We run flight-control and sensor trials as a service, and we build our own test rigs. Clients now want data from something the size of an insect, and nobody sells one. Please design us an insect-scale flapping-wing microdrone that flies on a tether, so power and control stay on the bench. We'd build 20 a year. It has to lift two client sensor packages of 127 mg each, riding on top. Keep it under 400 mg without them and under 40 mm from wingtip to wingtip, so that it fits our flight box.

It must run from the two bench amplifiers we own. Each gives 0 to 600 V and 15 mA peak. The packages and the wings have to stay isolated from the drive voltage. A flight lasts 15 seconds, and we can wait two minutes before the next one. It's all indoors at room temperature. It will hit the walls of the box now and then and should carry on flying. Wings will get damaged, so we need to change one without scrapping the rest.

I'd like to stay under €300 each for materials and shop time, not counting our own assembly hours. The parts will come from a small laser-cutting shop that does fine sheet work but can't cut carbon or glass fibre. We have one technician who can assemble under a microscope, so don't count on a production line.

## Design

**Lift against 600 volts**

With both packages the robot may weigh 400 + 254 = 654 mg. I aim for about 325 mg empty, so it must lift 579 mg, or 5.7 mN.

A rotary motor with a crank is out. The smallest coreless motors weigh a few tenths of a gram, which is most of the budget for one motor. A piezo stack 9 mm long strains about 0.1% and moves 9 µm, and I need some tenths of a millimetre. A piezo bender moves further, but it is brittle ceramic in something that hits walls. A rolled dielectric elastomer is soft and moves far enough, if its layers are thin. At 10 µm a layer, 600 V gives 60 V/µm. A 40 µm layer would need 2,400 V for the same field.

The actuator is twenty silicone layers with nineteen nanotube electrodes, wound six turns into a tube 8.8 mm long, 4.2 mm across, with a 1.5 mm bore. I take 0.36 N blocked and 1.15 mm of free travel at 600 V. Both need measuring on the first rolls. About 450 mm² of overlap on 18 active layers gives 20 nF. With about 5 kΩ in series, that draws 14.6 mA peak at 400 Hz. The amplifier stops at 15 mA, so the beat is 400 Hz.

One roll drives a wing at each end, and a tie round its waist makes both ends move alike. The wing reaches 11.1 mm from its stroke axis, which puts the tips 36.2 mm apart. Its second moment of area is about 1,200 mm⁴. For four wings swinging 41° each way, with a lift coefficient of 1.4, lift is 4 × ½ × 1.2 × 1.4 × 1.2e-9 × 1.62e6 = 6.5 mN. Two wings give half that, 3.3 mN. A single 158 mg module with both packages weighs 4.0 mN, so one module loses. I use two, 9.8 mm apart, one on each amplifier. The second is turned half round, so that the strokes lean opposite ways and the lift stays over the middle.

**Half a millimetre of lever**

A sine from 0 to 600 V only lengthens the roll, but the wings' swing squeezes it past its rest length, so each cap moves between about −0.16 and +0.41 mm. Treating the pivots as pins, a 0.47 mm lever turns that into −20° to +62°, or 82°. Hovering empty takes about 57°, and with packages about 77°. A 0.6 mm lever would give 59°, enough only for the empty robot. Below 0.41 mm the crank would reach dead centre.

The lever also tunes the beat. Seen from the stroke axis, half the roll gives 0.14 mN·m/rad and the two films 0.07. At 400 Hz that balances 3.3e-11 kg·m², which is about a 0.8 mg wing at 6 mm plus the roll's moving end. If resonance adds a few degrees, I get 88° and 7.5 mN.

For torque, 0.36 N on 0.47 mm is 0.17 mN·m blocked, and a sine drive delivers about half of that as an alternating part, 0.084. Wing drag peaks near 0.03. The rest covers losses in the silicone.

Pins and bushes lose here, because 0.02 mm of play on this lever is 2.5° of wing. The pivots are polyimide film between aluminium skins. The stroke film is 25 µm thick and 1.2 mm high, free over 0.4 mm. It buckles at π² × 9,000 × 1.56e-6 / 0.4² = 0.9 N, well above 0.36 N. The whole push chain, soft roll included, is weaker: I estimate that it buckles at 0.55 N. Swinging 44° each way strains it 0.0125 × 0.77 / 0.4 = 2.4%. Half the free length would double that. Because the stroke leans outward, the strain at the outer end is higher still, about 3.7% at the 67° that an 88° beat reaches. That is past the elastic limit, so the films are wearing parts. A flight bends them 6,000 times. How many flights they last has to be measured before release, and if it is too few, their free length must grow.

The wing pitches passively on a second film, 12.7 µm thick, 2.05 mm long and free over 0.1 mm. Its stiffness is about 9 µN·m/rad, and the air load turns the wing against it. Pitching 45° strains it 0.00635 × 0.79 / 0.1 = 5%, so it may wear out first, and its gap may have to widen. The leaves' edges meet at about 85° as a last stop.

The lever is a stack: one link laminate (0.145 mm), one hinge laminate (0.133), a 0.16 mm arm and three bond lines. There is nothing to adjust, but every layer has to be the right thickness.

**A frame beside live parts**

Carbon laminate would be the obvious frame, but the shop can't cut it, and it conducts. Aluminium conducts too. The cages are 0.16 mm phenolic. Two flat plates stand 5.5 mm apart, joined at each end by an I-section column of two posts and a web. The roll clears the plates by 0.67 mm. At rest the caps clear the posts by 0.66 mm, and they move out 0.41. A phenolic connector carries the push through a window in the web, with 0.76 mm of bare insulator between cap and metal linkage. I estimate 29 MPa at most in the phenolic with a wing blocked, still to be tested.

The far cage has diagonal braces in both plates. The near one has a plain bottom plate and a top plate with one wide, straight rail.

Skins, arms, wings and the four cross struts are 7075, for stiffness. The wing is 0.05 mm foil with a 0.06 mm second ply over its inner part, and a 2 µm polyester membrane. I estimate 80 MPa in the spar and 90 in the ribs, against about 150 that the foil endures after the hot press has slightly overaged it. What the sharp corners at the ribs' roots add is still to be worked out.

**Making twenty**

A simple mould at €3,000 would add €150 to each robot, half the cost aim. So every rigid piece is flat, cut by laser from sheet, and the cage's pieces locate each other with tabs and slots. Slots are 0.2 mm wide for 0.16 mm sheet. The flexure skins are windowed in cards, pressed on pins with the film between them, and then cut free, so the pins set the gaps and not the technician's hand. Films, thread, adhesives and wire are bought. We lay up and wind the rolls ourselves.

Each roll gets conductive paste on its end faces, then its caps. The crank is glued up against a square fence. The columns slide onto the ends of the actuator, and the plates close the cage. The connector's tab floats in the cap's slot until the crank is set straight out, and is then glued. The thread is tied round the roll and through the plates' forks, and the wings go on last. The struts' claws then join the modules.

Four enamelled wires, 0.04 mm thick, run from lugs on the caps in free loops to the lower inner rails. The loop length matters, because it has to ring between harmonics of the beat. What the loops do ring at is to be measured on the first robot. They hang down more than they reach inward: with a reach of 5.2 mm, facing loops would touch, and with 4.3 mm they stay 1.2 mm apart.

A worn wing comes off its toothed joint with debonder. A worn linkage comes off its packing and cap in the same way.

**Check**

- Span under 40 mm: met by the drawing, 36.2 mm from left wing to right wing and 39.9 mm on the diagonal, where opposite tips swing furthest apart. This is why the modules are only 9.8 mm apart: at 15 mm the diagonal would be about 43 mm. The stroke axes lie √(7.0² + 5.37²) = 8.82 mm from the robot's middle, and 2 × (8.82 + 11.11) = 39.9 mm. That leaves 0.1 mm for play and bending, so the first robot's diagonal is to be measured, and the spars shortened if it is over.
- Empty mass under 400 mg: met by estimate, 2 × 158 mg of modules and 12 of struts, or 328 mg. The rolls with their caps are 240 of it.
- Two 127 mg packages: to be tested. I expect 6.5 mN against 5.7, but pessimistic assumptions give 5.6, which wouldn't lift them. In that case the wings need more chord, as span and voltage are used up. A thread knot stands 0.5 mm above each top plate and the struts 0.4 mm, so a package needs small feet.
- Two amplifiers, 600 V and 15 mA: to be tested. I work out 14.6 mA, and a roll only 3% over 20 nF would reach the limit. The beat itself stretches the roll by up to 0.82 mm, or 9%, and its capacitance rises at least as much. The peak has to be worked out again with that, and the electrodes' overlap cut if it passes 15 mA.
- Packages and wings isolated: to be tested at 600 V. The live paste is 0.5 mm from the plates.
- 15 s flights, two minutes apart: to be tested. Each roll loses ½ × 0.0146² × 5,000 = 0.53 W. Over 15 s that warms 0.115 g of silicone by about 50 K. The silicone's own losses, and the cooling in two minutes, have yet to be added.
- Flying on after a knock: to be tested. The roll is soft, but the wings and films are thin.
- Changing one wing: provided for by the toothed joint; debonding is to be tested.
- €300 each: not costed until the shop has quoted and the roll materials are priced. Flat sheet parts without moulds serve it.
- Twenty a year, this shop, one technician: no carbon or glass fibre is used and the cards set the fine gaps. The assembly hours are to be tested on the first robot.

Two drives control lift and tilt about one axis only. Heading and the other tilt are uncontrolled on two amplifiers. Before the other nineteen are built, free flights of the first robot must show that it stays upright for 15 s all the same, or it needs film sails as dampers, which cost lift. Until then steady flight is missed: whether it needs sails, and their size and place, have to be worked out from those flights, and the model has none. Can your clients' trials do without control of those two axes? Facing wings would also touch if both were forced past 27° inward with the wings upright, or past about 20° with their trailing edges swung fully inward. The beat takes them to about 21°, where they should be nearly upright, but whether they clear each other at 600 V is still to be checked on the first robot. If they don't, the wings must be shorter.

design.py (build123d, millimetres) builds the pieces and their assembly, and ends with product, the parts list, where each made piece names the folder of its shop programs. Its other words: bodies: what moves as one, the first standing still; joins: how the copies of a body hold; joints: a tree, each at 0 in the pose drawn; loops: pins that close a linkage; couples: gears, screws, belts and cables; springs: their two ends; cables: drawn only; order: each copy with the way it comes from, and how far; show: about six seconds of the product at work; carries: the load of its use; yearly: how many are made in a year; spec: the ratings, loads, sizes and flows of such a product; drives: what moves each axis; tools: tool points with their payload; balances: it walks, flies, swims or balances.

FILE: design.py
"""Four-wing flapping microdrone: two like modules face to face, each with one rolled elastomer actuator and two wings."""
import math

from build123d import *


# Sheets
SHEET = 0.16  # cages, struts, caps, connectors and crank arms
SKIN = 0.05  # skins of the flexure laminates, and the wing frames
HEAVY_SKIN = 0.08  # the skin that takes the connector's push
DOUBLER = 0.06  # the wings' second ply
BOND = 0.01  # every lap's adhesive, as pressed
LINK_FILM = 0.025
PITCH_FILM = 0.0127
MEMBRANE = 0.002
PLAY = 0.04  # a slot takes sheet that is 0.025 over size, and glue
SLOT = SHEET + PLAY
TAB_R = 0.08  # lead-in on the corners of tabs
BEAM_R = 0.05  # inside corners as the laser leaves them

# The near module is the far one turned half round, so that their strokes lean opposite ways and the lift stays over the middle
SPACING = 9.8  # opposite wingtips swing out to 39.9 apart on the diagonal
AXIS_Z = 4.9  # of the actuators, above the floor
CAGE_HEIGHT = 5.5

# Actuator: a strip of silicone layers with a nanotube electrode between each two
LAYERS, LAYER = 20, 0.01
EDGE_MARGIN, END_MARGIN = 0.3, 0.5  # each electrode reaches one edge of the strip, turn about, and stops short of the other
VOLTS, BEAT_HZ = 600, 400
LIFT_OFF_FORCE, BLOCKED_FORCE = 0.25, 0.36  # newtons at 500 and 600 V
ROLL_TRAVEL = 1.15
ROLL_RATE = BLOCKED_FORCE / ROLL_TRAVEL  # 0.31 N/mm from cap to cap
STRIP = LAYERS * LAYER
WRAP_PITCH = STRIP + 0.005  # wet silicone bonds the turns and the outer end
ROLL_BORE, ROLL_TURNS = 1.5, 6
ROLL_LENGTH = 8.8
ROLL_D = ROLL_BORE + (2 * ROLL_TURNS + 1) * WRAP_PITCH
WRAP_RADII = [(ROLL_BORE + half * WRAP_PITCH) / 2 for half in range(2 * ROLL_TURNS)]
BEAD_D, BEAD_REACH, BEAD_RIM = 4.5, 0.45, 0.1  # the terminal's paste flares over the roll's end
PASTE = 0.08
CAP_D = 3.7
CAP_X = ROLL_LENGTH / 2 + PASTE
LUG_REACH, LUG_WIDTH, LUG_R = 2.9, 0.5, 0.2
DROP_LENGTH, DROP_WIDTH, DROP_HEIGHT = 1.2, 0.5, 0.35  # conductive epoxy on the lug
CAP_TAB, CAP_FLOAT = 0.8, 0.05  # the tab floats in its slot until it is glued, so the wing rests straight
CONNECTOR_HEIGHT, CONNECTOR_LAP = 1.1, 0.65
THREAD_D, THREAD_BEND, KNOT_D, TAIL, TAIL_SLANT = 0.22, 0.13, 0.5, 0.9, 4
TOP_KNOT_Y, TOP_TAIL_TURN = 0.95, 35
WIRE_D = 0.04

# Stroke linkage, from a module's middle: the drive strip lies on the roll's axis, and the ground strip a lever's length beside it
WEB_X, STROKE_X = 5.6, 7.0
FLEXURE = 0.4
LINK_HEIGHT = 1.2
INPUT_LENGTH, COUPLER_LENGTH, CRANK_LENGTH, PACKING_LENGTH = 1.4, 0.9, 0.4, 0.9
GROUND_X = WEB_X + SHEET / 2 - STROKE_X  # ends of the links, from the stroke axis; the ground link stops on the web
INPUT_X = -FLEXURE / 2 - INPUT_LENGTH
COUPLER_X = -FLEXURE / 2 - COUPLER_LENGTH
CRANK_END = FLEXURE / 2 + CRANK_LENGTH
LINK_STACK = LINK_FILM + 2 * (BOND + SKIN)
HINGE_STACK = PITCH_FILM + 2 * (BOND + SKIN)
LEVER = LINK_STACK + HINGE_STACK + SHEET + 3 * BOND  # 0.47, which tunes roll, films and wing to the beat
SKIN_Y = (LINK_STACK - SKIN) / 2  # from a film's middle to its skins'
LEAF_Y = (HINGE_STACK - SKIN) / 2
LAP_Y = (LINK_STACK + SHEET) / 2 + BOND  # from a strip's middle to that of a sheet glued on it
INPUT_Y = -(LINK_FILM + HEAVY_SKIN) / 2 - BOND
CONNECTOR_Y = INPUT_Y - (HEAVY_SKIN + SHEET) / 2 - BOND
WING_Y = (LINK_STACK + HINGE_STACK) / 2 + BOND
FRAME_Y = WING_Y - LEAF_Y

# Columns: two posts and a web make an I-section
POST_Y = LEVER + LAP_Y + SHEET + BOND
POST_IN, POST_OUT = -0.3, 0.45  # a post's edges, from the web
EAR_OUT, EAR_HEIGHT, POST_FILLET = 0.95, 0.5, 0.2
POST_TAB, POST_TAB_X = 0.45, 0.44
SIDE_TAB, SIDE_TAB_PITCH = 0.75, 2.1
END_TAB, END_TAB_PITCH = 0.25, 0.65
WINDOW_WIDTH, WINDOW_HEIGHT, WINDOW_R = 0.9, 1.6, 0.15  # the connector runs 0.1 clear or more

# Plates
RAILS_WIDTH, BAY_WIDTH = 2.3, 0.95
BAY_START, BAY_END, BAY_R = 0.6, 5.05, 0.25
LOBE_WIDTH, LOBE_IN, LOBE_OUT, LOBE_R = 3.3, -0.3, 1.15, 0.2  # from the web
LOBE_SHOULDER = (0.8, 1.2)
WIDE_RAIL, WIDE_R = 1.35, 0.6  # straight inner edge of the near top plate
FORK_WIDTH, FORK_SPAN, FORK_GAP, FORK_DEPTH = 0.65, 3.5, 0.25, 0.4
BRACE_X, BRACE_PITCH, BRACE_WIDTH, BRACE_ANGLE = 3.9, 0.4, 0.16, 38
NOTCH_Y, NOTCH_DEPTH = -0.35, 0.3  # open slot in each lobe's tip

# Struts and legs
STRUT_X, STRUT_SEAT, STRUT_HEIGHT = 4.9, 2.9, 0.4
SEAT_WIDTH, CLAW_DEPTH = 1.9, 0.3  # a plate's width between the notches for a strut's claws
LEG_WIDTH = 0.55
DECK_Z = CAGE_HEIGHT / 2 + SHEET  # the plates' outer faces

# Wing hinge and wing: x from the stroke axis, y from the pitch axis
PITCH_DROP = 0.5  # under the actuator's axis
HINGE_START, HINGE_LENGTH, HINGE_GAP = 0.8, 2.05, 0.1
HINGE_END = HINGE_START + HINGE_LENGTH
LEAF_TIP, LEAF_FLAT, LEAF_HEEL = 0.28, 0.35, -0.42
ARM_END = 2.1
ROOT_START, ROOT_END, ROOT_TOP, ROOT_BOTTOM = 1.8, 3.0, -0.6, -1.05
LEAF_EDGE = [(HINGE_START, LEAF_HEEL), (ROOT_START, ROOT_TOP), (HINGE_END, ROOT_TOP)]
TOOTH, TOOTH_DEPTH, TOOTH_PLAY, TEETH_X = 0.2, 0.28, 0.02, (2.1, 2.55)
SHOULDER = 0.3  # the wing's root stops on the leaf's end
GUSSET = [(ROOT_END, ROOT_BOTTOM), (3.25, ROOT_BOTTOM), (4.55, 0.28), (7.8, 0.74), (7.8, 0.82), (3.07, 0.28), (ROOT_END, ROOT_TOP)]
GUSSET_WINDOWS, GUSSET_R = [[(3.35, -0.7), (3.85, -0.2), (3.35, 0.15)], [(3.9, -0.05), (4.35, 0.3), (3.5, 0.2)]], 0.06
SPAR_WIDTH, HEEL_WIDTH, RIB_ROOT, RIB_TIP = 0.1, 0.12, 0.09, 0.05
SPAR = [(3.13, 0.18), (7.8, 0.78), (9.9, 0.7), (11.05, -0.05)]  # a straight and two arcs
RIB_ANGLE = -36.5
RIBS = [((6.85, 0.65), 3.9), ((3.95, -0.17), 4.4), ((2.05, -1.45), 1.8)]  # root and length
DOUBLED = [(2.3, 2), (2.3, -1.2), (5.6, -1.7), (8.5, -0.5), (8.5, 2)]  # the part of the frame that has two plies
INNER_EDGE = 2.85  # the membrane runs on past the inner rib
TRAILING = [(10.75, -0.95), (8.8, -2.3), (5.8, -3.15)]  # the membrane's edge between the ribs

# Motion: the linkage has room for a stroke of 127 degrees. At 400 Hz hovering takes 60 of them; 600 V gives 88, and 7.5 mN of lift.
CAP_TRAVEL, ROCK_RANGE = [-0.375, 0.45], [0, 2.5]
BEAT_MIDDLE = 0.125  # of a cap's travel, since voltage only lengthens the roll
STROKE_RANGE = [-55, 72]  # the beat swings back to -21; upright, facing wings would touch if both were forced past -27
PITCH_RANGE, FLIGHT_PITCH = [-75, 75], 45  # at about 85 the leaves' edges meet as a last stop
PAYLOAD_KG = 0.000127  # of each module

LEFT = (Align.MIN, Align.CENTER)


def inside_corners(outline):
    """The sharp vertices whose narrow side is air."""
    face, found = outline.face(), []
    ends = [(edge @ t, (edge % t) * (1 - 2 * t)) for edge in outline.edges() for t in (0, 1)]
    for vertex in outline.vertices():
        at = Vector(vertex)
        bisector = sum((way for spot, way in ends if spot == at), Vector())
        if bisector.length > 0.5 and not face.is_inside(at + bisector * BOND):
            found.append(vertex)
    return found


def cage_plate(braced=False, wide=False):
    """Two rails notched for the struts, a forked middle tie for the thread, and a slotted lobe over each column."""
    tip, shoulder, crest = (WEB_X + LOBE_OUT, 0), (WEB_X + LOBE_SHOULDER[0], LOBE_SHOULDER[1]), (WEB_X, LOBE_WIDTH / 2)
    neck = (WEB_X + LOBE_IN, RAILS_WIDTH / 2)
    with BuildPart() as plate:
        with BuildSketch() as outline:
            with BuildLine():
                Polyline(tip, (0, 0), (0, RAILS_WIDTH / 2), neck)
                FilletPolyline(neck, (WEB_X + LOBE_IN, LOBE_WIDTH / 2), crest, radius=LOBE_R)
                TangentArc(crest, shoulder, tangent=(1, 0))
                TangentArc(tip, shoulder, tangent=(0, 1))
            make_face()
            if wide:
                Rectangle(WEB_X + LOBE_OUT, WIDE_RAIL, align=(Align.MIN, Align.MAX))
                fillet(outline.vertices().sort_by_distance((WEB_X + LOBE_OUT, -WIDE_RAIL))[0], WIDE_R)
            else:
                mirror(about=Plane.XZ)
            Rectangle(FORK_WIDTH / 2, FORK_SPAN, align=LEFT)
            with GridLocations(0, FORK_SPAN, 1, 2):
                SlotOverall(2 * FORK_DEPTH, FORK_GAP, rotation=90, mode=Mode.SUBTRACT)
            with Locations((BAY_START, 0)):
                RectangleRounded(BAY_END - BAY_START, BAY_WIDTH, BAY_R, align=LEFT, mode=Mode.SUBTRACT)
            if braced:
                with Locations((BRACE_X, 0)), GridLocations(BRACE_PITCH, 0, 2, 1):
                    Rectangle(BRACE_WIDTH, RAILS_WIDTH, rotation=BRACE_ANGLE)
            with Locations((STRUT_X, 0)), GridLocations(0, 2 * SEAT_WIDTH, 1, 2):
                Rectangle(SLOT, SEAT_WIDTH, mode=Mode.SUBTRACT)
            with Locations((WEB_X, 0)), GridLocations(0, END_TAB_PITCH, 1, 2):
                SlotCenterToCenter(END_TAB, SLOT, rotation=90, mode=Mode.SUBTRACT)
            with Locations((WEB_X + POST_TAB_X, 0)), GridLocations(0, 2 * POST_Y, 1, 2):
                SlotCenterToCenter(POST_TAB, SLOT, mode=Mode.SUBTRACT)
            with Locations((WEB_X + LOBE_OUT, NOTCH_Y)):
                SlotOverall(2 * NOTCH_DEPTH, SLOT, mode=Mode.SUBTRACT)
            fillet(inside_corners(outline), BEAM_R)
            mirror(about=Plane.YZ)
        extrude(amount=SHEET)
    return plate.part


def make_braced_plate():
    return cage_plate(braced=True)


def make_plain_plate():
    return cage_plate()


def make_wide_plate():
    return cage_plate(wide=True)


def column_post(arm):
    """A flange of the column, with an ear and a tab at each end; the arm carries the ground link."""
    with BuildPart() as post:
        with BuildSketch() as outline:
            with Locations((POST_IN, 0)):
                Rectangle(POST_OUT - POST_IN, CAGE_HEIGHT, align=LEFT)
            with GridLocations(0, CAGE_HEIGHT - EAR_HEIGHT, 1, 2):
                Rectangle(EAR_OUT, EAR_HEIGHT, align=LEFT)
            if arm:
                Rectangle(SHEET / 2 + PACKING_LENGTH, LINK_HEIGHT, align=LEFT)
            fillet(inside_corners(outline), POST_FILLET)
            with Locations((POST_TAB_X, 0)), GridLocations(0, CAGE_HEIGHT, 1, 2):
                RectangleRounded(POST_TAB, 2 * SHEET, TAB_R)
            fillet(inside_corners(outline), BEAM_R)
            with GridLocations(0, SIDE_TAB_PITCH, 1, 3):
                SlotCenterToCenter(SIDE_TAB, SLOT, rotation=90, mode=Mode.SUBTRACT)
        extrude(amount=SHEET)
    return post.part


def make_arm_post():
    return column_post(arm=True)


def make_plain_post():
    return column_post(arm=False)


def make_column_web():
    """Tabbed into both posts and both plates; the connector runs through its window."""
    with BuildPart() as web:
        with BuildSketch() as outline:
            Rectangle(2 * POST_Y - SHEET, CAGE_HEIGHT)
            with GridLocations(0, SIDE_TAB_PITCH, 1, 3):
                RectangleRounded(2 * POST_Y + SHEET, SIDE_TAB, TAB_R)
            with GridLocations(END_TAB_PITCH, 0, 2, 1):
                RectangleRounded(END_TAB, 2 * DECK_Z, TAB_R)
            fillet(inside_corners(outline), BEAM_R)
            RectangleRounded(WINDOW_WIDTH, WINDOW_HEIGHT, WINDOW_R, mode=Mode.SUBTRACT)
        extrude(amount=SHEET)
    return web.part


def cross_strut(legs):
    """Stands on edge across both cages; a pair of claws takes each plate by its notches."""
    with BuildPart() as strut:
        with BuildSketch() as outline:
            with Locations((0, -CLAW_DEPTH)):
                RectangleRounded(SPACING + STRUT_SEAT, CLAW_DEPTH + STRUT_HEIGHT, TAB_R, align=(Align.CENTER, Align.MIN))
                Rectangle(SPACING - STRUT_SEAT, 2 * CLAW_DEPTH, mode=Mode.SUBTRACT)
                with GridLocations(SPACING, 0, 2, 1):
                    Rectangle(SEAT_WIDTH + 2 * BEAM_R, 2 * CLAW_DEPTH, mode=Mode.SUBTRACT)
            fillet(outline.vertices().group_by(Axis.Y)[0].sort_by(Axis.X)[1:-1], TAB_R)
            if legs:
                with GridLocations(SPACING, 0, 2, 1):
                    RectangleRounded(LEG_WIDTH, AXIS_Z - DECK_Z, TAB_R, align=(Align.CENTER, Align.MIN))
            fillet(inside_corners(outline), BEAM_R)
        extrude(amount=SHEET)
    return strut.part


def make_strut():
    return cross_strut(legs=False)


def make_leg_strut():
    return cross_strut(legs=True)


def make_actuator_roll():
    """The multilayer strip, wound about z in half turns of growing radius."""
    with BuildPart() as roll:
        with BuildSketch():
            for half, radius in enumerate(WRAP_RADII):
                with BuildSketch(mode=Mode.PRIVATE) as wrap:
                    Circle(radius + STRIP)
                    Circle(radius, mode=Mode.SUBTRACT)
                    split(bisect_by=Plane.ZX)
                    with Locations((radius, 0)):
                        Rectangle(STRIP, STRIP, align=(Align.MIN, Align.MAX))  # a short straight before each half turn
                add(Rot(0, 0, 180 * half) * Pos(-WRAP_PITCH / 4, STRIP / 2) * wrap.sketch)
        extrude(amount=ROLL_LENGTH / 2, both=True)
    return roll.part


def make_terminal():
    """Conductive paste that joins every other electrode at the roll's end face, z = 0, and bonds the cap to it."""
    foot, rim = (ROLL_D / 2, -BEAD_REACH), (BEAD_D / 2, -BEAD_RIM)
    with BuildPart() as paste:
        with BuildSketch(Plane.XZ):
            with BuildLine():
                Polyline((CAP_D / 2, PASTE), (ROLL_BORE / 2, PASTE), (ROLL_BORE / 2, 0), (ROLL_D / 2, 0), foot)
                RadiusArc(foot, rim, BEAD_REACH)
                TangentArc((CAP_D / 2, PASTE), rim, tangent=(1, 0))
            make_face()
        revolve(axis=Axis.Z)
    return paste.part


def make_wire_bead():
    """Holds the wire on the cap's lug, outside the roll; the wire's stripped end is laid in the terminal's wet paste."""
    with BuildPart() as drop:
        with BuildSketch(Plane.XY.offset(PASTE)):
            with Locations((DROP_LENGTH / 2 - LUG_REACH, 0)):
                SlotOverall(DROP_LENGTH, DROP_WIDTH)
        extrude(amount=-DROP_HEIGHT)
        fillet(drop.edges().group_by(Axis.Z)[0], DROP_HEIGHT / 2)
        add(make_terminal(), mode=Mode.SUBTRACT)
        Cylinder(ROLL_D / 2, ROLL_LENGTH, align=(Align.CENTER, Align.CENTER, Align.MAX), mode=Mode.SUBTRACT)
    return drop.part


def make_end_cap():
    """Takes the roll's push, and backs the tether wire with its lug; the ends of its slot vent the roll's bore."""
    with BuildPart() as cap:
        with BuildSketch() as outline:
            Circle(CAP_D / 2)
            RectangleRounded(LUG_REACH, LUG_WIDTH, TAB_R, align=(Align.MAX, Align.CENTER))
            fillet(inside_corners(outline), LUG_R)
            with Locations((CONNECTOR_Y, 0)):
                SlotCenterToCenter(CAP_TAB, SLOT, rotation=90, mode=Mode.SUBTRACT)
        extrude(amount=SHEET)
    return cap.part


def make_connector():
    """Insulates the cap, whose outer face is x = 0, from the input link."""
    end = STROKE_X + INPUT_X + CONNECTOR_LAP - CAP_X - SHEET
    with BuildPart() as bar:
        with BuildSketch() as outline:
            with Locations((CAP_FLOAT, 0)):
                Rectangle(end - CAP_FLOAT, CONNECTOR_HEIGHT, align=LEFT)
            RectangleRounded(2 * (SHEET + PASTE), CAP_TAB, TAB_R)
            fillet(inside_corners(outline), BEAM_R)
        extrude(amount=SHEET)
    return bar.part


def link_layer(length, thickness):
    """One rectangular layer of the stroke linkage, from its inner end."""
    with BuildPart() as layer:
        with BuildSketch():
            Rectangle(length, LINK_HEIGHT, align=LEFT)
        extrude(amount=thickness)
    return layer.part


def make_packing():
    return link_layer(PACKING_LENGTH, SHEET)  # sits in the corner of web and arm, under the ground link


def make_ground_link():
    return link_layer(-GROUND_X - FLEXURE / 2, SKIN)


def make_input_link():
    return link_layer(INPUT_LENGTH, HEAVY_SKIN)


def make_coupler_link():
    """Clamps the film against the input link."""
    return link_layer(COUPLER_LENGTH, SKIN)


def make_crank_link():
    return link_layer(CRANK_LENGTH, SKIN)


def make_crank_cheek():
    """The crank's end of the input link's skin."""
    return link_layer(CRANK_LENGTH, HEAVY_SKIN)


def link_film(start):
    """A strip's film, with the bond sheets that lie under its links and stop at the gap."""
    with BuildPart() as film:
        with BuildSketch():
            Rectangle(CRANK_END - start, LINK_HEIGHT, align=LEFT)
        extrude(amount=LINK_FILM / 2, both=True)
        with BuildSketch():
            Rectangle(CRANK_END - start, LINK_HEIGHT, align=LEFT)
            with Locations((-start, 0)):
                Rectangle(FLEXURE, LINK_HEIGHT, mode=Mode.SUBTRACT)
        extrude(amount=LINK_FILM / 2 + BOND, both=True)
    return film.part


def make_stroke_flexure():
    """The pivot from ground link to crank."""
    return link_film(GROUND_X)


def make_coupler_flexure():
    """The pivot from input link to crank; it also holds the roll's end sideways."""
    return link_film(INPUT_X)


def arm_outline():
    """The crank, and the arm that tapers out from it over the pitch hinge."""
    low, high = PITCH_DROP - LINK_HEIGHT / 2, PITCH_DROP + LINK_HEIGHT / 2
    with BuildSketch() as outline:
        Polygon((FLEXURE / 2, low), (CRANK_END, low), (CRANK_END, LEAF_TIP), (HINGE_END - LEAF_FLAT, LEAF_TIP), (CRANK_END, high),
                (FLEXURE / 2, high), align=None)
        fillet(inside_corners(outline), TAB_R)
    return outline.sketch


def hinge_outline(*lower_edge):
    """The arm, and the hinge under it down to that edge."""
    with BuildSketch() as outline:
        add(arm_outline())
        Polygon((HINGE_START, LEAF_TIP), *lower_edge, (HINGE_END, LEAF_TIP), align=None)
        fillet(inside_corners(outline), TAB_R)
    return outline.sketch


def make_crank_arm():
    """Spaces the crank's two pivots, and backs the hinge against the wing's inertia."""
    with BuildPart() as arm:
        extrude(arm_outline(), SHEET)
        split(bisect_by=Plane.YZ.offset(ARM_END), keep=Keep.BOTTOM)
    return arm.part


def make_pitch_flexure():
    """Bridges the gap between the leaves, with a bond sheet under each; air load twists the wing against it."""
    with BuildPart() as film:
        extrude(hinge_outline(*LEAF_EDGE), PITCH_FILM / 2, both=True)
        with BuildSketch():
            add(hinge_outline(*LEAF_EDGE))
            with Locations((HINGE_START, 0)):
                Rectangle(HINGE_LENGTH, HINGE_GAP, align=LEFT, mode=Mode.SUBTRACT)
        extrude(amount=PITCH_FILM / 2 + BOND, both=True)
    return film.part


def make_upper_leaf():
    with BuildPart() as leaf:
        extrude(hinge_outline((HINGE_START, HINGE_GAP / 2), (HINGE_END, HINGE_GAP / 2)), SKIN)
    return leaf.part


def lower_leaf(toothed):
    """One skin has teeth that key the wing's root; the other runs on behind the root as its glue face."""
    with BuildPart() as leaf:
        with BuildSketch() as outline:
            Polygon((HINGE_START, -HINGE_GAP / 2), *LEAF_EDGE, (HINGE_END, -HINGE_GAP / 2), align=None)
            if toothed:
                with Locations([(x, ROOT_TOP) for x in TEETH_X]):
                    RectangleRounded(TOOTH, 2 * TOOTH_DEPTH, BEAM_R)
            else:
                with Locations((ROOT_START, ROOT_BOTTOM)):
                    Rectangle(HINGE_END - ROOT_START, ROOT_TOP - ROOT_BOTTOM, align=Align.MIN)
            fillet(inside_corners(outline), BEAM_R)
        extrude(amount=SKIN)
    return leaf.part


def make_lower_leaf():
    return lower_leaf(toothed=False)


def make_toothed_leaf():
    return lower_leaf(toothed=True)


def leading_edge():
    with BuildLine() as edge:
        straight = Line(SPAR[0], SPAR[1])
        crown = TangentArc(SPAR[1], SPAR[2], tangent=straight % 1)
        TangentArc(SPAR[2], SPAR[3], tangent=crown % 1)
    return edge.wire()


def wing_heel():
    """The curve from the root into the inner rib."""
    with BuildLine() as edge:
        TangentArc((ROOT_START + HEEL_WIDTH / 2, ROOT_BOTTOM), RIBS[-1][0], tangent=(0, -1))
    return edge.wire()


def wing_outline():
    """Root, gusset, spar and three tapering ribs."""
    with BuildSketch() as outline:
        with Locations((ROOT_START, ROOT_BOTTOM)):
            Rectangle(ROOT_END - ROOT_START, ROOT_TOP - ROOT_BOTTOM, align=Align.MIN)
        with Locations([(x, ROOT_TOP) for x in TEETH_X]):
            RectangleRounded(TOOTH + TOOTH_PLAY, 2 * TOOTH_DEPTH + TOOTH_PLAY, BEAM_R, mode=Mode.SUBTRACT)
        fillet(outline.vertices().group_by(Axis.Y)[-1].sort_by(Axis.X)[1:-1], BEAM_R)
        Polygon(*GUSSET, align=None)
        with Locations((HINGE_END + TOOTH_PLAY / 2, ROOT_TOP)):
            Rectangle(SHOULDER, SHOULDER, align=Align.MIN)
        SlotArc(leading_edge(), SPAR_WIDTH)
        SlotArc(wing_heel(), HEEL_WIDTH)
        for root, length in RIBS:
            with Locations(Location(root, RIB_ANGLE)):
                Polygon((0, -RIB_ROOT / 2), (length, -RIB_TIP / 2), (length, RIB_TIP / 2), (0, RIB_ROOT / 2), align=None)
        for corners in GUSSET_WINDOWS:
            with BuildSketch(mode=Mode.SUBTRACT) as window:
                Polygon(*corners, align=None)
                fillet(window.vertices(), GUSSET_R)
    return outline.sketch


def make_wing_frame():
    with BuildPart() as frame:
        extrude(wing_outline(), SKIN)
    return frame.part


def make_spar_doubler():
    """The frame's second ply, over the gusset and the roots of spar and ribs."""
    with BuildPart() as doubler:
        with BuildSketch():
            add(wing_outline())
            Polygon(*DOUBLED, align=None, mode=Mode.INTERSECT)
        extrude(amount=DOUBLER)
    return doubler.part


def make_wing_membrane():
    ribs = RIBS[:-1] + [(RIBS[-1][0], INNER_EDGE)]
    tips = [SPAR[-1]] + [Vector(root) + Vector(length, 0).rotate(Axis.Z, RIB_ANGLE) for root, length in ribs]
    spar, heel = leading_edge(), wing_heel()
    with BuildPart() as membrane:
        with BuildSketch():
            with BuildLine():
                add([spar, heel])
                for start, middle, end in zip(tips, TRAILING, tips[1:]):
                    ThreePointArc(start, middle, end)
                Line(tips[-1], heel @ 1)
                Polyline(heel @ 0, GUSSET[1], SPAR[0])
            make_face()
        extrude(amount=MEMBRANE, dir=(0, 0, 1))
    return membrane.part


def make_thread():
    """One turn round the roll's waist, knotted above and below to a loop through each plate's forks, and tied off on top."""
    r = THREAD_D / 2
    reach, knot = FORK_SPAN / 2 - FORK_DEPTH + r, (ROLL_D + KNOT_D) / 2
    over, under = DECK_Z + r, CAGE_HEIGHT / 2 - r
    with BuildPart() as thread:
        with BuildLine(Plane.YZ) as loop:
            FilletPolyline((r, knot), (reach, under), (reach, over), (-reach, over), (-reach, under), (-r, knot), radius=THREAD_BEND)
        with BuildSketch(Plane(loop.line @ 0, z_dir=loop.line % 0)):
            Circle(r)
        sweep(path=loop.line)
        with Locations((0, 0, knot)):
            Sphere(KNOT_D / 2, rotation=(0, 0, 45))
            Cylinder(r, 2 * TAIL, rotation=(0, 90 - TAIL_SLANT, 0))
        mirror(about=Plane.XY)
        Torus(ROLL_D / 2 + r, r, rotation=(0, 90, 45))
        with Locations(Location((0, TOP_KNOT_Y, DECK_Z + KNOT_D / 2), (0, 0, TOP_TAIL_TURN))):
            Sphere(KNOT_D / 2, rotation=(0, 0, 180))
            Cylinder(r, TAIL, rotation=(0, 90, 0), align=(Align.CENTER, Align.CENTER, Align.MIN))
    return thread.part


# Places. Actuator 1 is the near one; wings 1 to 4 are near left, near right, far left and far right.
MODULES = NEAR, FAR = -1, 1
SIDES = (-1, 1)
ENDS = [(module, side) for module in MODULES for side in SIDES]


def point(end, x, y, z=0):
    """A point from a module's middle: x toward that end's wing, y away from the other module."""
    module, side = end
    return [side * x, module * (SPACING / 2 + y), AXIS_Z + z]


def way(end, x, y, z=0):
    module, side = end
    return [side * x, module * y, z]


def middle(module):
    return Pos(0, module * SPACING / 2, AXIS_Z) * Rot(0, 0, 90 - 90 * module)


def layers(thickness, x, ys, z=0):
    """Upright sheets along the span, at each end, with their middles at ys."""
    return [Pos(*point(end, x, y, z)) * Rot(0, 0, 90 - 90 * end[1]) * Rot(90, 0, 0) * Pos(0, 0, -thickness / 2) for end in ENDS for y in ys]


def wing_layers(thickness, *ys):
    return layers(thickness, STROKE_X, ys, -PITCH_DROP)


def across(x):
    """Square to the actuator at each end, facing the wing."""
    return [Plane(point(end, x, 0), way(end, 0, 1), way(end, 1, 0)).location for end in ENDS]


def strut_places(level):
    """Across the bottom plates (-1) or the top plates (1)."""
    return [Plane((side * STRUT_X - SHEET / 2, 0, AXIS_Z + level * DECK_Z), (0, level, 0), (1, 0, 0)).location for side in SIDES]


def pair(centre, offset):
    return [centre - offset, centre + offset]


if __name__ == "__main__":
    braced_plate, strut, leg_strut = make_braced_plate(), make_strut(), make_leg_strut()
    web, arm_post, plain_post, packing = make_column_web(), make_arm_post(), make_plain_post(), make_packing()
    roll, thread, terminal, wire_bead = make_actuator_roll(), make_thread(), make_terminal(), make_wire_bead()
    cap, connector, coupler_link, cheek = make_end_cap(), make_connector(), make_coupler_link(), make_crank_cheek()
    ground_link, input_link, crank_link, crank_arm = make_ground_link(), make_input_link(), make_crank_link(), make_crank_arm()
    stroke_flexure, coupler_flexure, pitch_flexure = make_stroke_flexure(), make_coupler_flexure(), make_pitch_flexure()
    upper_leaf, plain_leaf, toothed_leaf = make_upper_leaf(), make_lower_leaf(), make_toothed_leaf()
    wing_frame, doubler, membrane = make_wing_frame(), make_spar_doubler(), make_wing_membrane()
    assembly = Compound(children=[
        middle(NEAR) * Pos(0, 0, -DECK_Z) * make_plain_plate(),  # Plain plate-1
        middle(NEAR) * Pos(0, 0, CAGE_HEIGHT / 2) * make_wide_plate(),  # Wide plate-1
        middle(FAR) * Pos(0, 0, -DECK_Z) * braced_plate,  # Braced plate-1
        middle(FAR) * Pos(0, 0, CAGE_HEIGHT / 2) * braced_plate,  # Braced plate-2
        *[place * web for place in across(WEB_X - SHEET / 2)],  # Column web
        *[place * arm_post for place in layers(SHEET, WEB_X, [POST_Y])],  # Arm post
        *[place * plain_post for place in layers(SHEET, WEB_X, [-POST_Y])],  # Plain post
        *[place * packing for place in layers(SHEET, STROKE_X + GROUND_X, [LEVER + LAP_Y])],  # Packing
        *[place * leg_strut for place in strut_places(-1)],  # Leg strut
        *[place * strut for place in strut_places(1)],  # Strut
        *[middle(module) * Rot(0, 90, 0) * roll for module in MODULES],  # Actuator roll
        *[middle(module) * thread for module in MODULES],  # Thread
        *[place * terminal for place in across(ROLL_LENGTH / 2)],  # Terminal
        *[place * wire_bead for place in across(ROLL_LENGTH / 2)],  # Wire bead
        *[place * cap for place in across(CAP_X)],  # End cap
        *[place * connector for place in layers(SHEET, CAP_X + SHEET, [CONNECTOR_Y])],  # Connector
        *[place * coupler_flexure for place in layers(0, STROKE_X + INPUT_X, [0])],  # Coupler flexure
        *[place * input_link for place in layers(HEAVY_SKIN, STROKE_X + INPUT_X, [INPUT_Y])],  # Input link
        *[place * coupler_link for place in layers(SKIN, STROKE_X + COUPLER_X, [SKIN_Y])],  # Coupler link
        *[place * stroke_flexure for place in layers(0, STROKE_X + GROUND_X, [LEVER])],  # Stroke flexure
        *[place * ground_link for place in layers(SKIN, STROKE_X + GROUND_X, pair(LEVER, SKIN_Y))],  # Ground link
        *[place * crank_link for place in layers(SKIN, STROKE_X + FLEXURE / 2, [SKIN_Y, *pair(LEVER, SKIN_Y)])],  # Crank link
        *[place * cheek for place in layers(HEAVY_SKIN, STROKE_X + FLEXURE / 2, [INPUT_Y])],  # Crank cheek
        *[place * crank_arm for place in wing_layers(SHEET, LEVER - LAP_Y)],  # Crank arm
        *[place * upper_leaf for place in wing_layers(SKIN, *pair(WING_Y, LEAF_Y))],  # Upper leaf
        *[place * pitch_flexure for place in wing_layers(0, WING_Y)],  # Pitch flexure
        *[place * plain_leaf for place in wing_layers(SKIN, WING_Y + LEAF_Y)],  # Lower leaf
        *[place * toothed_leaf for place in wing_layers(SKIN, FRAME_Y)],  # Toothed leaf
        *[place * wing_frame for place in wing_layers(SKIN, FRAME_Y)],  # Wing frame
        *[place * doubler for place in wing_layers(DOUBLER, FRAME_Y - (SKIN + DOUBLER) / 2 - BOND)],  # Spar doubler
        *[place * membrane for place in wing_layers(MEMBRANE, FRAME_Y + (SKIN + MEMBRANE) / 2)],  # Wing membrane
    ])


UP, DOWN = [0, 0, 1], [0, 0, -1]
BOTTOM = {NEAR: "Plain plate-1", FAR: "Braced plate-1"}
TOP = {NEAR: "Wide plate-1", FAR: "Braced plate-2"}
GLUE_LIFT = 0.15  # a linkage goes in this far clear of its glue, and is then pressed onto it
LOOP_REACH, LOOP_DROP, TACK_X, WIRE_FALL = 4.3, 3.3, 2.5, 1.5  # the free loop from lug to rail has to ring between the beat's harmonics
WIRE_GAP = 0.6  # between a roll's two wires, which never cross
TRAILS = {NEAR: [(-5.5, 1.0), (-11, -0.2), (-20, -2.5)], FAR: [(-5.5, 1.0), (-12, -3.2), (-20, -1.2)]}  # on the floor, from a module's middle
bodies, joins, joints, loops, couples, springs, drives, order = {"frame": []}, [], [], [], [], [], [], []


def made(material, finish, *names, **more):
    return {name: {"folder": name.lower().replace(" ", "_"), "material": material, "finish": finish, **more} for name in names}


def polyimide(grade, grams):
    return {"bought": f"polyimide film {grade}, with acrylic bond sheet", "material": "polyimide", "finish": "#d9a12b plastic", "grams": grams, "flexible": True}


def glue(*stack):
    """Each copy is bonded to the next."""
    joins.extend([a, b, "glue"] for a, b in zip(stack, stack[1:]))


def put(copy, direction, travel=3):
    return {"put": [copy], "from": direction, "travel": travel}


def cap_joint(module, side):
    return f"actuator {MODULES.index(module) + 1}" + " left end" * (side < 0)


def stretch(module, side=1):
    return cap_joint(module, side) + ".slide"


def add_wing_drive(n, end):
    """One column, cap, linkage, pitch hinge and wing."""
    stroke_film, coupler_film, pitch_film = (f"{kind} flexure-{n}" for kind in ("Stroke", "Coupler", "Pitch"))
    web, arm_post, plain_post, packing = (f"{piece}-{n}" for piece in ("Column web", "Arm post", "Plain post", "Packing"))
    paste, bead, cap, bar, arm = (f"{piece}-{n}" for piece in ("Terminal", "Wire bead", "End cap", "Connector", "Crank arm"))
    lower, toothed, spars, doubler, membrane = (
        f"{piece}-{n}" for piece in ("Lower leaf", "Toothed leaf", "Wing frame", "Spar doubler", "Wing membrane"))
    inputs = [f"Input link-{n}", f"Coupler link-{n}"]
    grounds, leaves = ([f"{piece}-{2 * n - 1}", f"{piece}-{2 * n}"] for piece in ("Ground link", "Upper leaf"))
    cranks = [f"Crank cheek-{n}", *[f"Crank link-{i}" for i in range(3 * n - 2, 3 * n + 1)]]
    module, side = end
    inner, outer, upright = way(end, 0, -1), way(end, 0, 1), [0, 0, module * side]

    # Each film is listed with one body, though every bonded part of it goes with its own link
    bodies[f"cap {n}"] = [cap, paste, bead, bar, *inputs, coupler_film]
    bodies[f"crank {n}"] = [arm, *leaves, *cranks, pitch_film]
    bodies[f"wing {n}"] = [spars, doubler, membrane, toothed, lower]

    for column in (web, arm_post, plain_post):
        glue(BOTTOM[module], column, TOP[module])
    glue(f"Leg strut-{SIDES.index(side) + 1}", BOTTOM[module])
    glue(f"Strut-{SIDES.index(side) + 1}", TOP[module])
    glue(plain_post, web, arm_post, packing)
    glue(cap, bead)  # epoxy takes on the lug, and only lies against the terminal's silicone
    glue(paste, cap, bar, inputs[0], coupler_film, inputs[1])
    glue(packing, grounds[1], stroke_film, grounds[0])
    glue(cranks[0], coupler_film, cranks[1], leaves[0], pitch_film, leaves[1], arm, cranks[2], stroke_film, cranks[3])
    glue(toothed, pitch_film, lower, spars, toothed)
    glue(doubler, spars, membrane)

    # The four bars: the cage, half the roll with its connector, the crank, and the roll's own stretch.
    # No slideway: the soft roll stretches, and rocks at its tied waist to follow the crank. So held at both ends, it buckles at 0.55 N.
    joints.extend([
        {"name": cap_joint(*end), "type": "turn-slide", "on": "frame", "moves": f"cap {n}", "at": point(end, 0, 0),
         "axis": way(end, 1, 0), "about": upright, "range": {"slide": CAP_TRAVEL, "turn": ROCK_RANGE}},
        {"name": f"stroke {n}", "type": "hinge", "on": "frame", "moves": f"crank {n}", "at": point(end, STROKE_X, LEVER),
         "axis": upright, "range": STROKE_RANGE, "flexes": stroke_film},
        {"name": f"pitch {n}", "type": "hinge", "on": f"crank {n}", "moves": f"wing {n}",
         "at": point(end, STROKE_X + HINGE_START + HINGE_LENGTH / 2, WING_Y, -PITCH_DROP),
         "axis": [module, 0, 0], "range": PITCH_RANGE, "flexes": pitch_film}])
    # No pin: the coupler film's gap closes the loop
    loops.append({"between": [f"crank {n}", f"cap {n}"], "at": point(end, STROKE_X, 0), "axis": UP})

    # Both strips, the hinge and the wing's two plies are each pressed as a card on pins and then cut free, with their gaps already set.
    # The crank is glued up in the corner of a square fence, against its lower and outer edges.
    # A worn wing comes off its teeth, and a worn linkage off the packing and the cap, with debonder.
    order.extend([
        {"group": f"wing {n}", "steps": [{"put": [spars]}, put(doubler, inner), put(membrane, outer)]},
        {"group": f"hinge {n}", "steps": [
            {"put": [pitch_film]}, put(leaves[1], outer), put(lower, outer), put(leaves[0], inner), put(toothed, inner)]},
        {"group": f"ground strip {n}", "steps": [
            {"put": [stroke_film]}, put(grounds[0], inner), put(cranks[2], inner), put(grounds[1], outer), put(cranks[3], outer)]},
        {"group": f"drive strip {n}", "steps": [
            {"put": [coupler_film]}, put(inputs[0], inner), put(cranks[0], inner), put(inputs[1], outer), put(cranks[1], outer)]},
        {"group": f"linkage {n}", "steps": [
            {"put": [f"@ground strip {n}"]}, *[put(copy, inner) for copy in (arm, f"@hinge {n}", f"@drive strip {n}", bar)]]},
        {"group": f"column {n}", "steps": [
            {"put": [arm_post]}, *[put(copy, inner) for copy in (web, packing, plain_post)],
            {"put": [f"@linkage {n}"], "path": [way(end, 0, -GLUE_LIFT), way(end, 3, 0)]}]}])


def add_module(m, module):
    """The actuator in its cage. The thread holds the roll's middle still, so both caps move out alike."""
    roll, thread = f"Actuator roll-{m}", f"Thread-{m}"
    left, right = 2 * m - 1, 2 * m
    outward = {left: [-1, 0, 0], right: [1, 0, 0]}
    joins.extend([thread, held, "tie"] for held in (roll, BOTTOM[module], TOP[module]))
    # The roll is its own return spring, relaxed at rest: voltage lengthens it, and the wings' swing squeezes it.
    # It is listed with the frame, but each end is bonded into a terminal's paste and goes with that cap
    springs.append({"copy": roll, "from": [f"cap {left}", point((module, -1), ROLL_LENGTH / 2, 0)],
                    "to": [f"cap {right}", point((module, 1), ROLL_LENGTH / 2, 0)]})
    # No gear: the two terminals are the two ends of one roll
    couples.append({"follows": stretch(module, -1), "drive": stretch(module), "ratio": 1, "between": [f"Terminal-{left}", f"Terminal-{right}"]})
    drives.append({"joint": stretch(module), "by": [roll, f"End cap-{right}"], "rated": LIFT_OFF_FORCE, "peak": BLOCKED_FORCE,
                   "speed": round(math.pi * BEAT_HZ * ROLL_TRAVEL / 2)})
    # The caps cure in a stepped V-block that centres them on the roll, with both lugs against its fence
    order.extend([
        {"group": f"actuator {m}", "steps": [
            {"put": [roll]}, {"put": [f"Terminal-{n}" for n in outward], "in_place": "poured"},
            *[put(f"End cap-{n}", direction) for n, direction in outward.items()],
            {"put": [f"Wire bead-{n}" for n in outward], "in_place": "poured"}]},
        {"group": f"module {m}", "steps": [
            {"put": [f"@actuator {m}"]}, *[put(f"@column {n}", direction) for n, direction in outward.items()],
            put(BOTTOM[module], DOWN), put(TOP[module], UP), {"put": [thread], "in_place": "tied"},
            *[put(f"@wing {n}", [0, -module, 0]) for n in outward]]}])


def tether_wire(n, end):
    """From the bead on the cap's lug, in a free loop to a dab of glue under the inner rail, then away to the left under the wings."""
    module, side = end
    lug_x, rail_z, floor = CAP_X - WIRE_D, -DECK_Z - WIRE_D / 2, WIRE_D / 2 - AXIS_Z
    inward, outward, leftward = way(end, 0, -1), way(end, 0, 1), [-1, 0, 0]
    spots = [(side * TACK_X - WIRE_FALL, TRAILS[module][0][1]), *TRAILS[module]]
    trail = [point((module, 1), x, y + side * WIRE_GAP / 2, floor) for x, y in spots]
    last = list((Vector(trail[-1]) - Vector(trail[-2])).normalized())
    return {"d": WIRE_D, "finish": "#c8605a plastic", "through": [
        [f"cap {n}", point(end, lug_x, DROP_LENGTH - LUG_REACH), inward],
        [f"cap {n}", point(end, lug_x, -LUG_REACH), inward],
        ["frame", point(end, (lug_x + TACK_X) / 2, -LOOP_REACH, -LOOP_DROP), DOWN],
        ["frame", point(end, TACK_X, -RAILS_WIDTH / 2, rail_z), outward],
        ["frame", point(end, TACK_X, -BAY_WIDTH / 2, rail_z), outward],
        *[["frame", spot, leftward] for spot in trail[:-1]], ["frame", trail[-1], last]]}


def wing_pose(travel, pitch):
    return {"move": {**{stretch(module): travel for module in MODULES}, **{f"pitch {n + 1}": pitch for n in range(len(ENDS))}},
            "seconds": 0.25, "steady": True}


def beat(phase):
    """Both actuators at one phase of the wingbeat; each wing's trailing edge lags behind its stroke."""
    angle = math.radians(phase)
    return wing_pose(round(BEAT_MIDDLE + ROLL_TRAVEL / 4 * math.sin(angle), 3), round(-FLIGHT_PITCH * math.cos(angle)))


for number, wing_end in enumerate(ENDS, 1):
    add_wing_drive(number, wing_end)
for number, unit in enumerate(MODULES, 1):
    add_module(number, unit)
order += [{"put": ["@module 2"]}, put("Leg strut-1", DOWN), put("Leg strut-2", DOWN), put("@module 1", UP, 10),
          put("Strut-1", UP), put("Strut-2", UP)]

product = {
    "name": "Insect-scale flapping-wing microdrone",
    "yearly": 20,
    "pieces": {
        **made("phenolic laminate", "#16171c plastic", "Plain plate", "Wide plate", "Braced plate", "Column web", "Arm post", "Plain post",
               "Packing", "End cap"),
        **made("aluminium 7075-T6", "black anodised aluminium", "Strut", "Leg strut", "Input link", "Coupler link", "Ground link", "Crank link",
               "Crank cheek", "Crank arm", "Upper leaf", "Lower leaf", "Toothed leaf", "Wing frame", "Spar doubler"),
        **made("phenolic laminate", "#e4dccb plastic", "Connector"),
        **made("PET", "clear", "Wing membrane", flexible=True),
        # Laid up from 20 layers of 0.25 MPa silicone and 19 stencilled electrodes, which are too thin to draw: 20 nF, 60 V/um
        **made("silicone", "#10111c plastic", "Actuator roll"),
        # Plain film off the reel, laid uncut between the skins; the cut that frees a laminate trims it
        "Stroke flexure": polyimide("Upilex-S, 9 GPa, 0.025 x 1.2 x 1.9", 0.00013),
        "Coupler flexure": polyimide("Upilex-S, 9 GPa, 0.025 x 1.2 x 2.2", 0.00015),
        "Pitch flexure": polyimide("Kapton HN, 2.5 GPa, 0.0127 x 1.7 x 2.6", 0.00012),
        "Terminal": {"bought": "conductive carbon-filled silicone adhesive, neutral-curing (alkoxy)", "material": "silicone",
                     "finish": "#2b2c33 plastic", "grams": 0.0015},
        "Wire bead": {"bought": "conductive copper-filled epoxy", "material": "resin", "finish": "#b9826a plastic", "grams": 0.0002},
        "Thread": {"bought": "polyester sewing thread 0.22 x 35", "material": "fabric", "finish": "black fabric", "grams": 0.0012},
    },
    "bodies": bodies,
    "joins": joins,
    "joints": joints,
    "loops": loops,
    "couples": couples,
    "springs": springs,
    "drives": drives,
    "tools": [{"on": TOP[module], "at": point((module, 1), 0, 0, DECK_Z), "payload_kg": PAYLOAD_KG} for module in MODULES],
    "balances": True,
    # Rail 1: bench amplifier 1, 0 to 600 V at 400 Hz, 15 mA peak. Wire 1, terminal 1, roll 1 (20 nF, 5 kohm), terminal 2, back by wire 2.
    # Rail 2: bench amplifier 2, the same. Wire 3, terminal 3, roll 2, terminal 4, back by wire 4.
    # The amplifiers are current-limited, bleed the rolls when off, and run in phase, so that the modules' shaking cancels.
    # Their timer ends a flight after 20 s, when a roll is 55 K over the room at most, and holds them off for 90 s.
    # No board, brake, encoder or sensor flies: cameras track the robot, and the bench's stop button disables both amplifiers.
    # The wires are 0.028 copper-silver voice-coil wire of 700 MPa, grade 3 enamelled; the glue under the rail isn't drawn
    "cables": [tether_wire(n, end) for n, end in enumerate(ENDS, 1)],
    "order": order,
    "show": [*[beat(phase) for phase in range(0, 3 * 360, 45)], wing_pose(0, 0)],
    "carries": [{"on": [TOP[module]], "newtons": round(9.81 * PAYLOAD_KG, 4)} for module in MODULES],
    "spec": {
        "grams": 0.325,  # two modules of 158 mg and an estimate for the struts
        "volts": VOLTS,
        "watts": 1.1,  # lost in the two rolls' electrodes
        "loads": [{"joint": stretch(module), "newtons": BLOCKED_FORCE} for module in MODULES],
        "work": [{"drive": stretch(module), "by": "motor", "out": f"stroke {n}", "travel": 124} for n, (module, _) in enumerate(ENDS, 1)],
    },
}
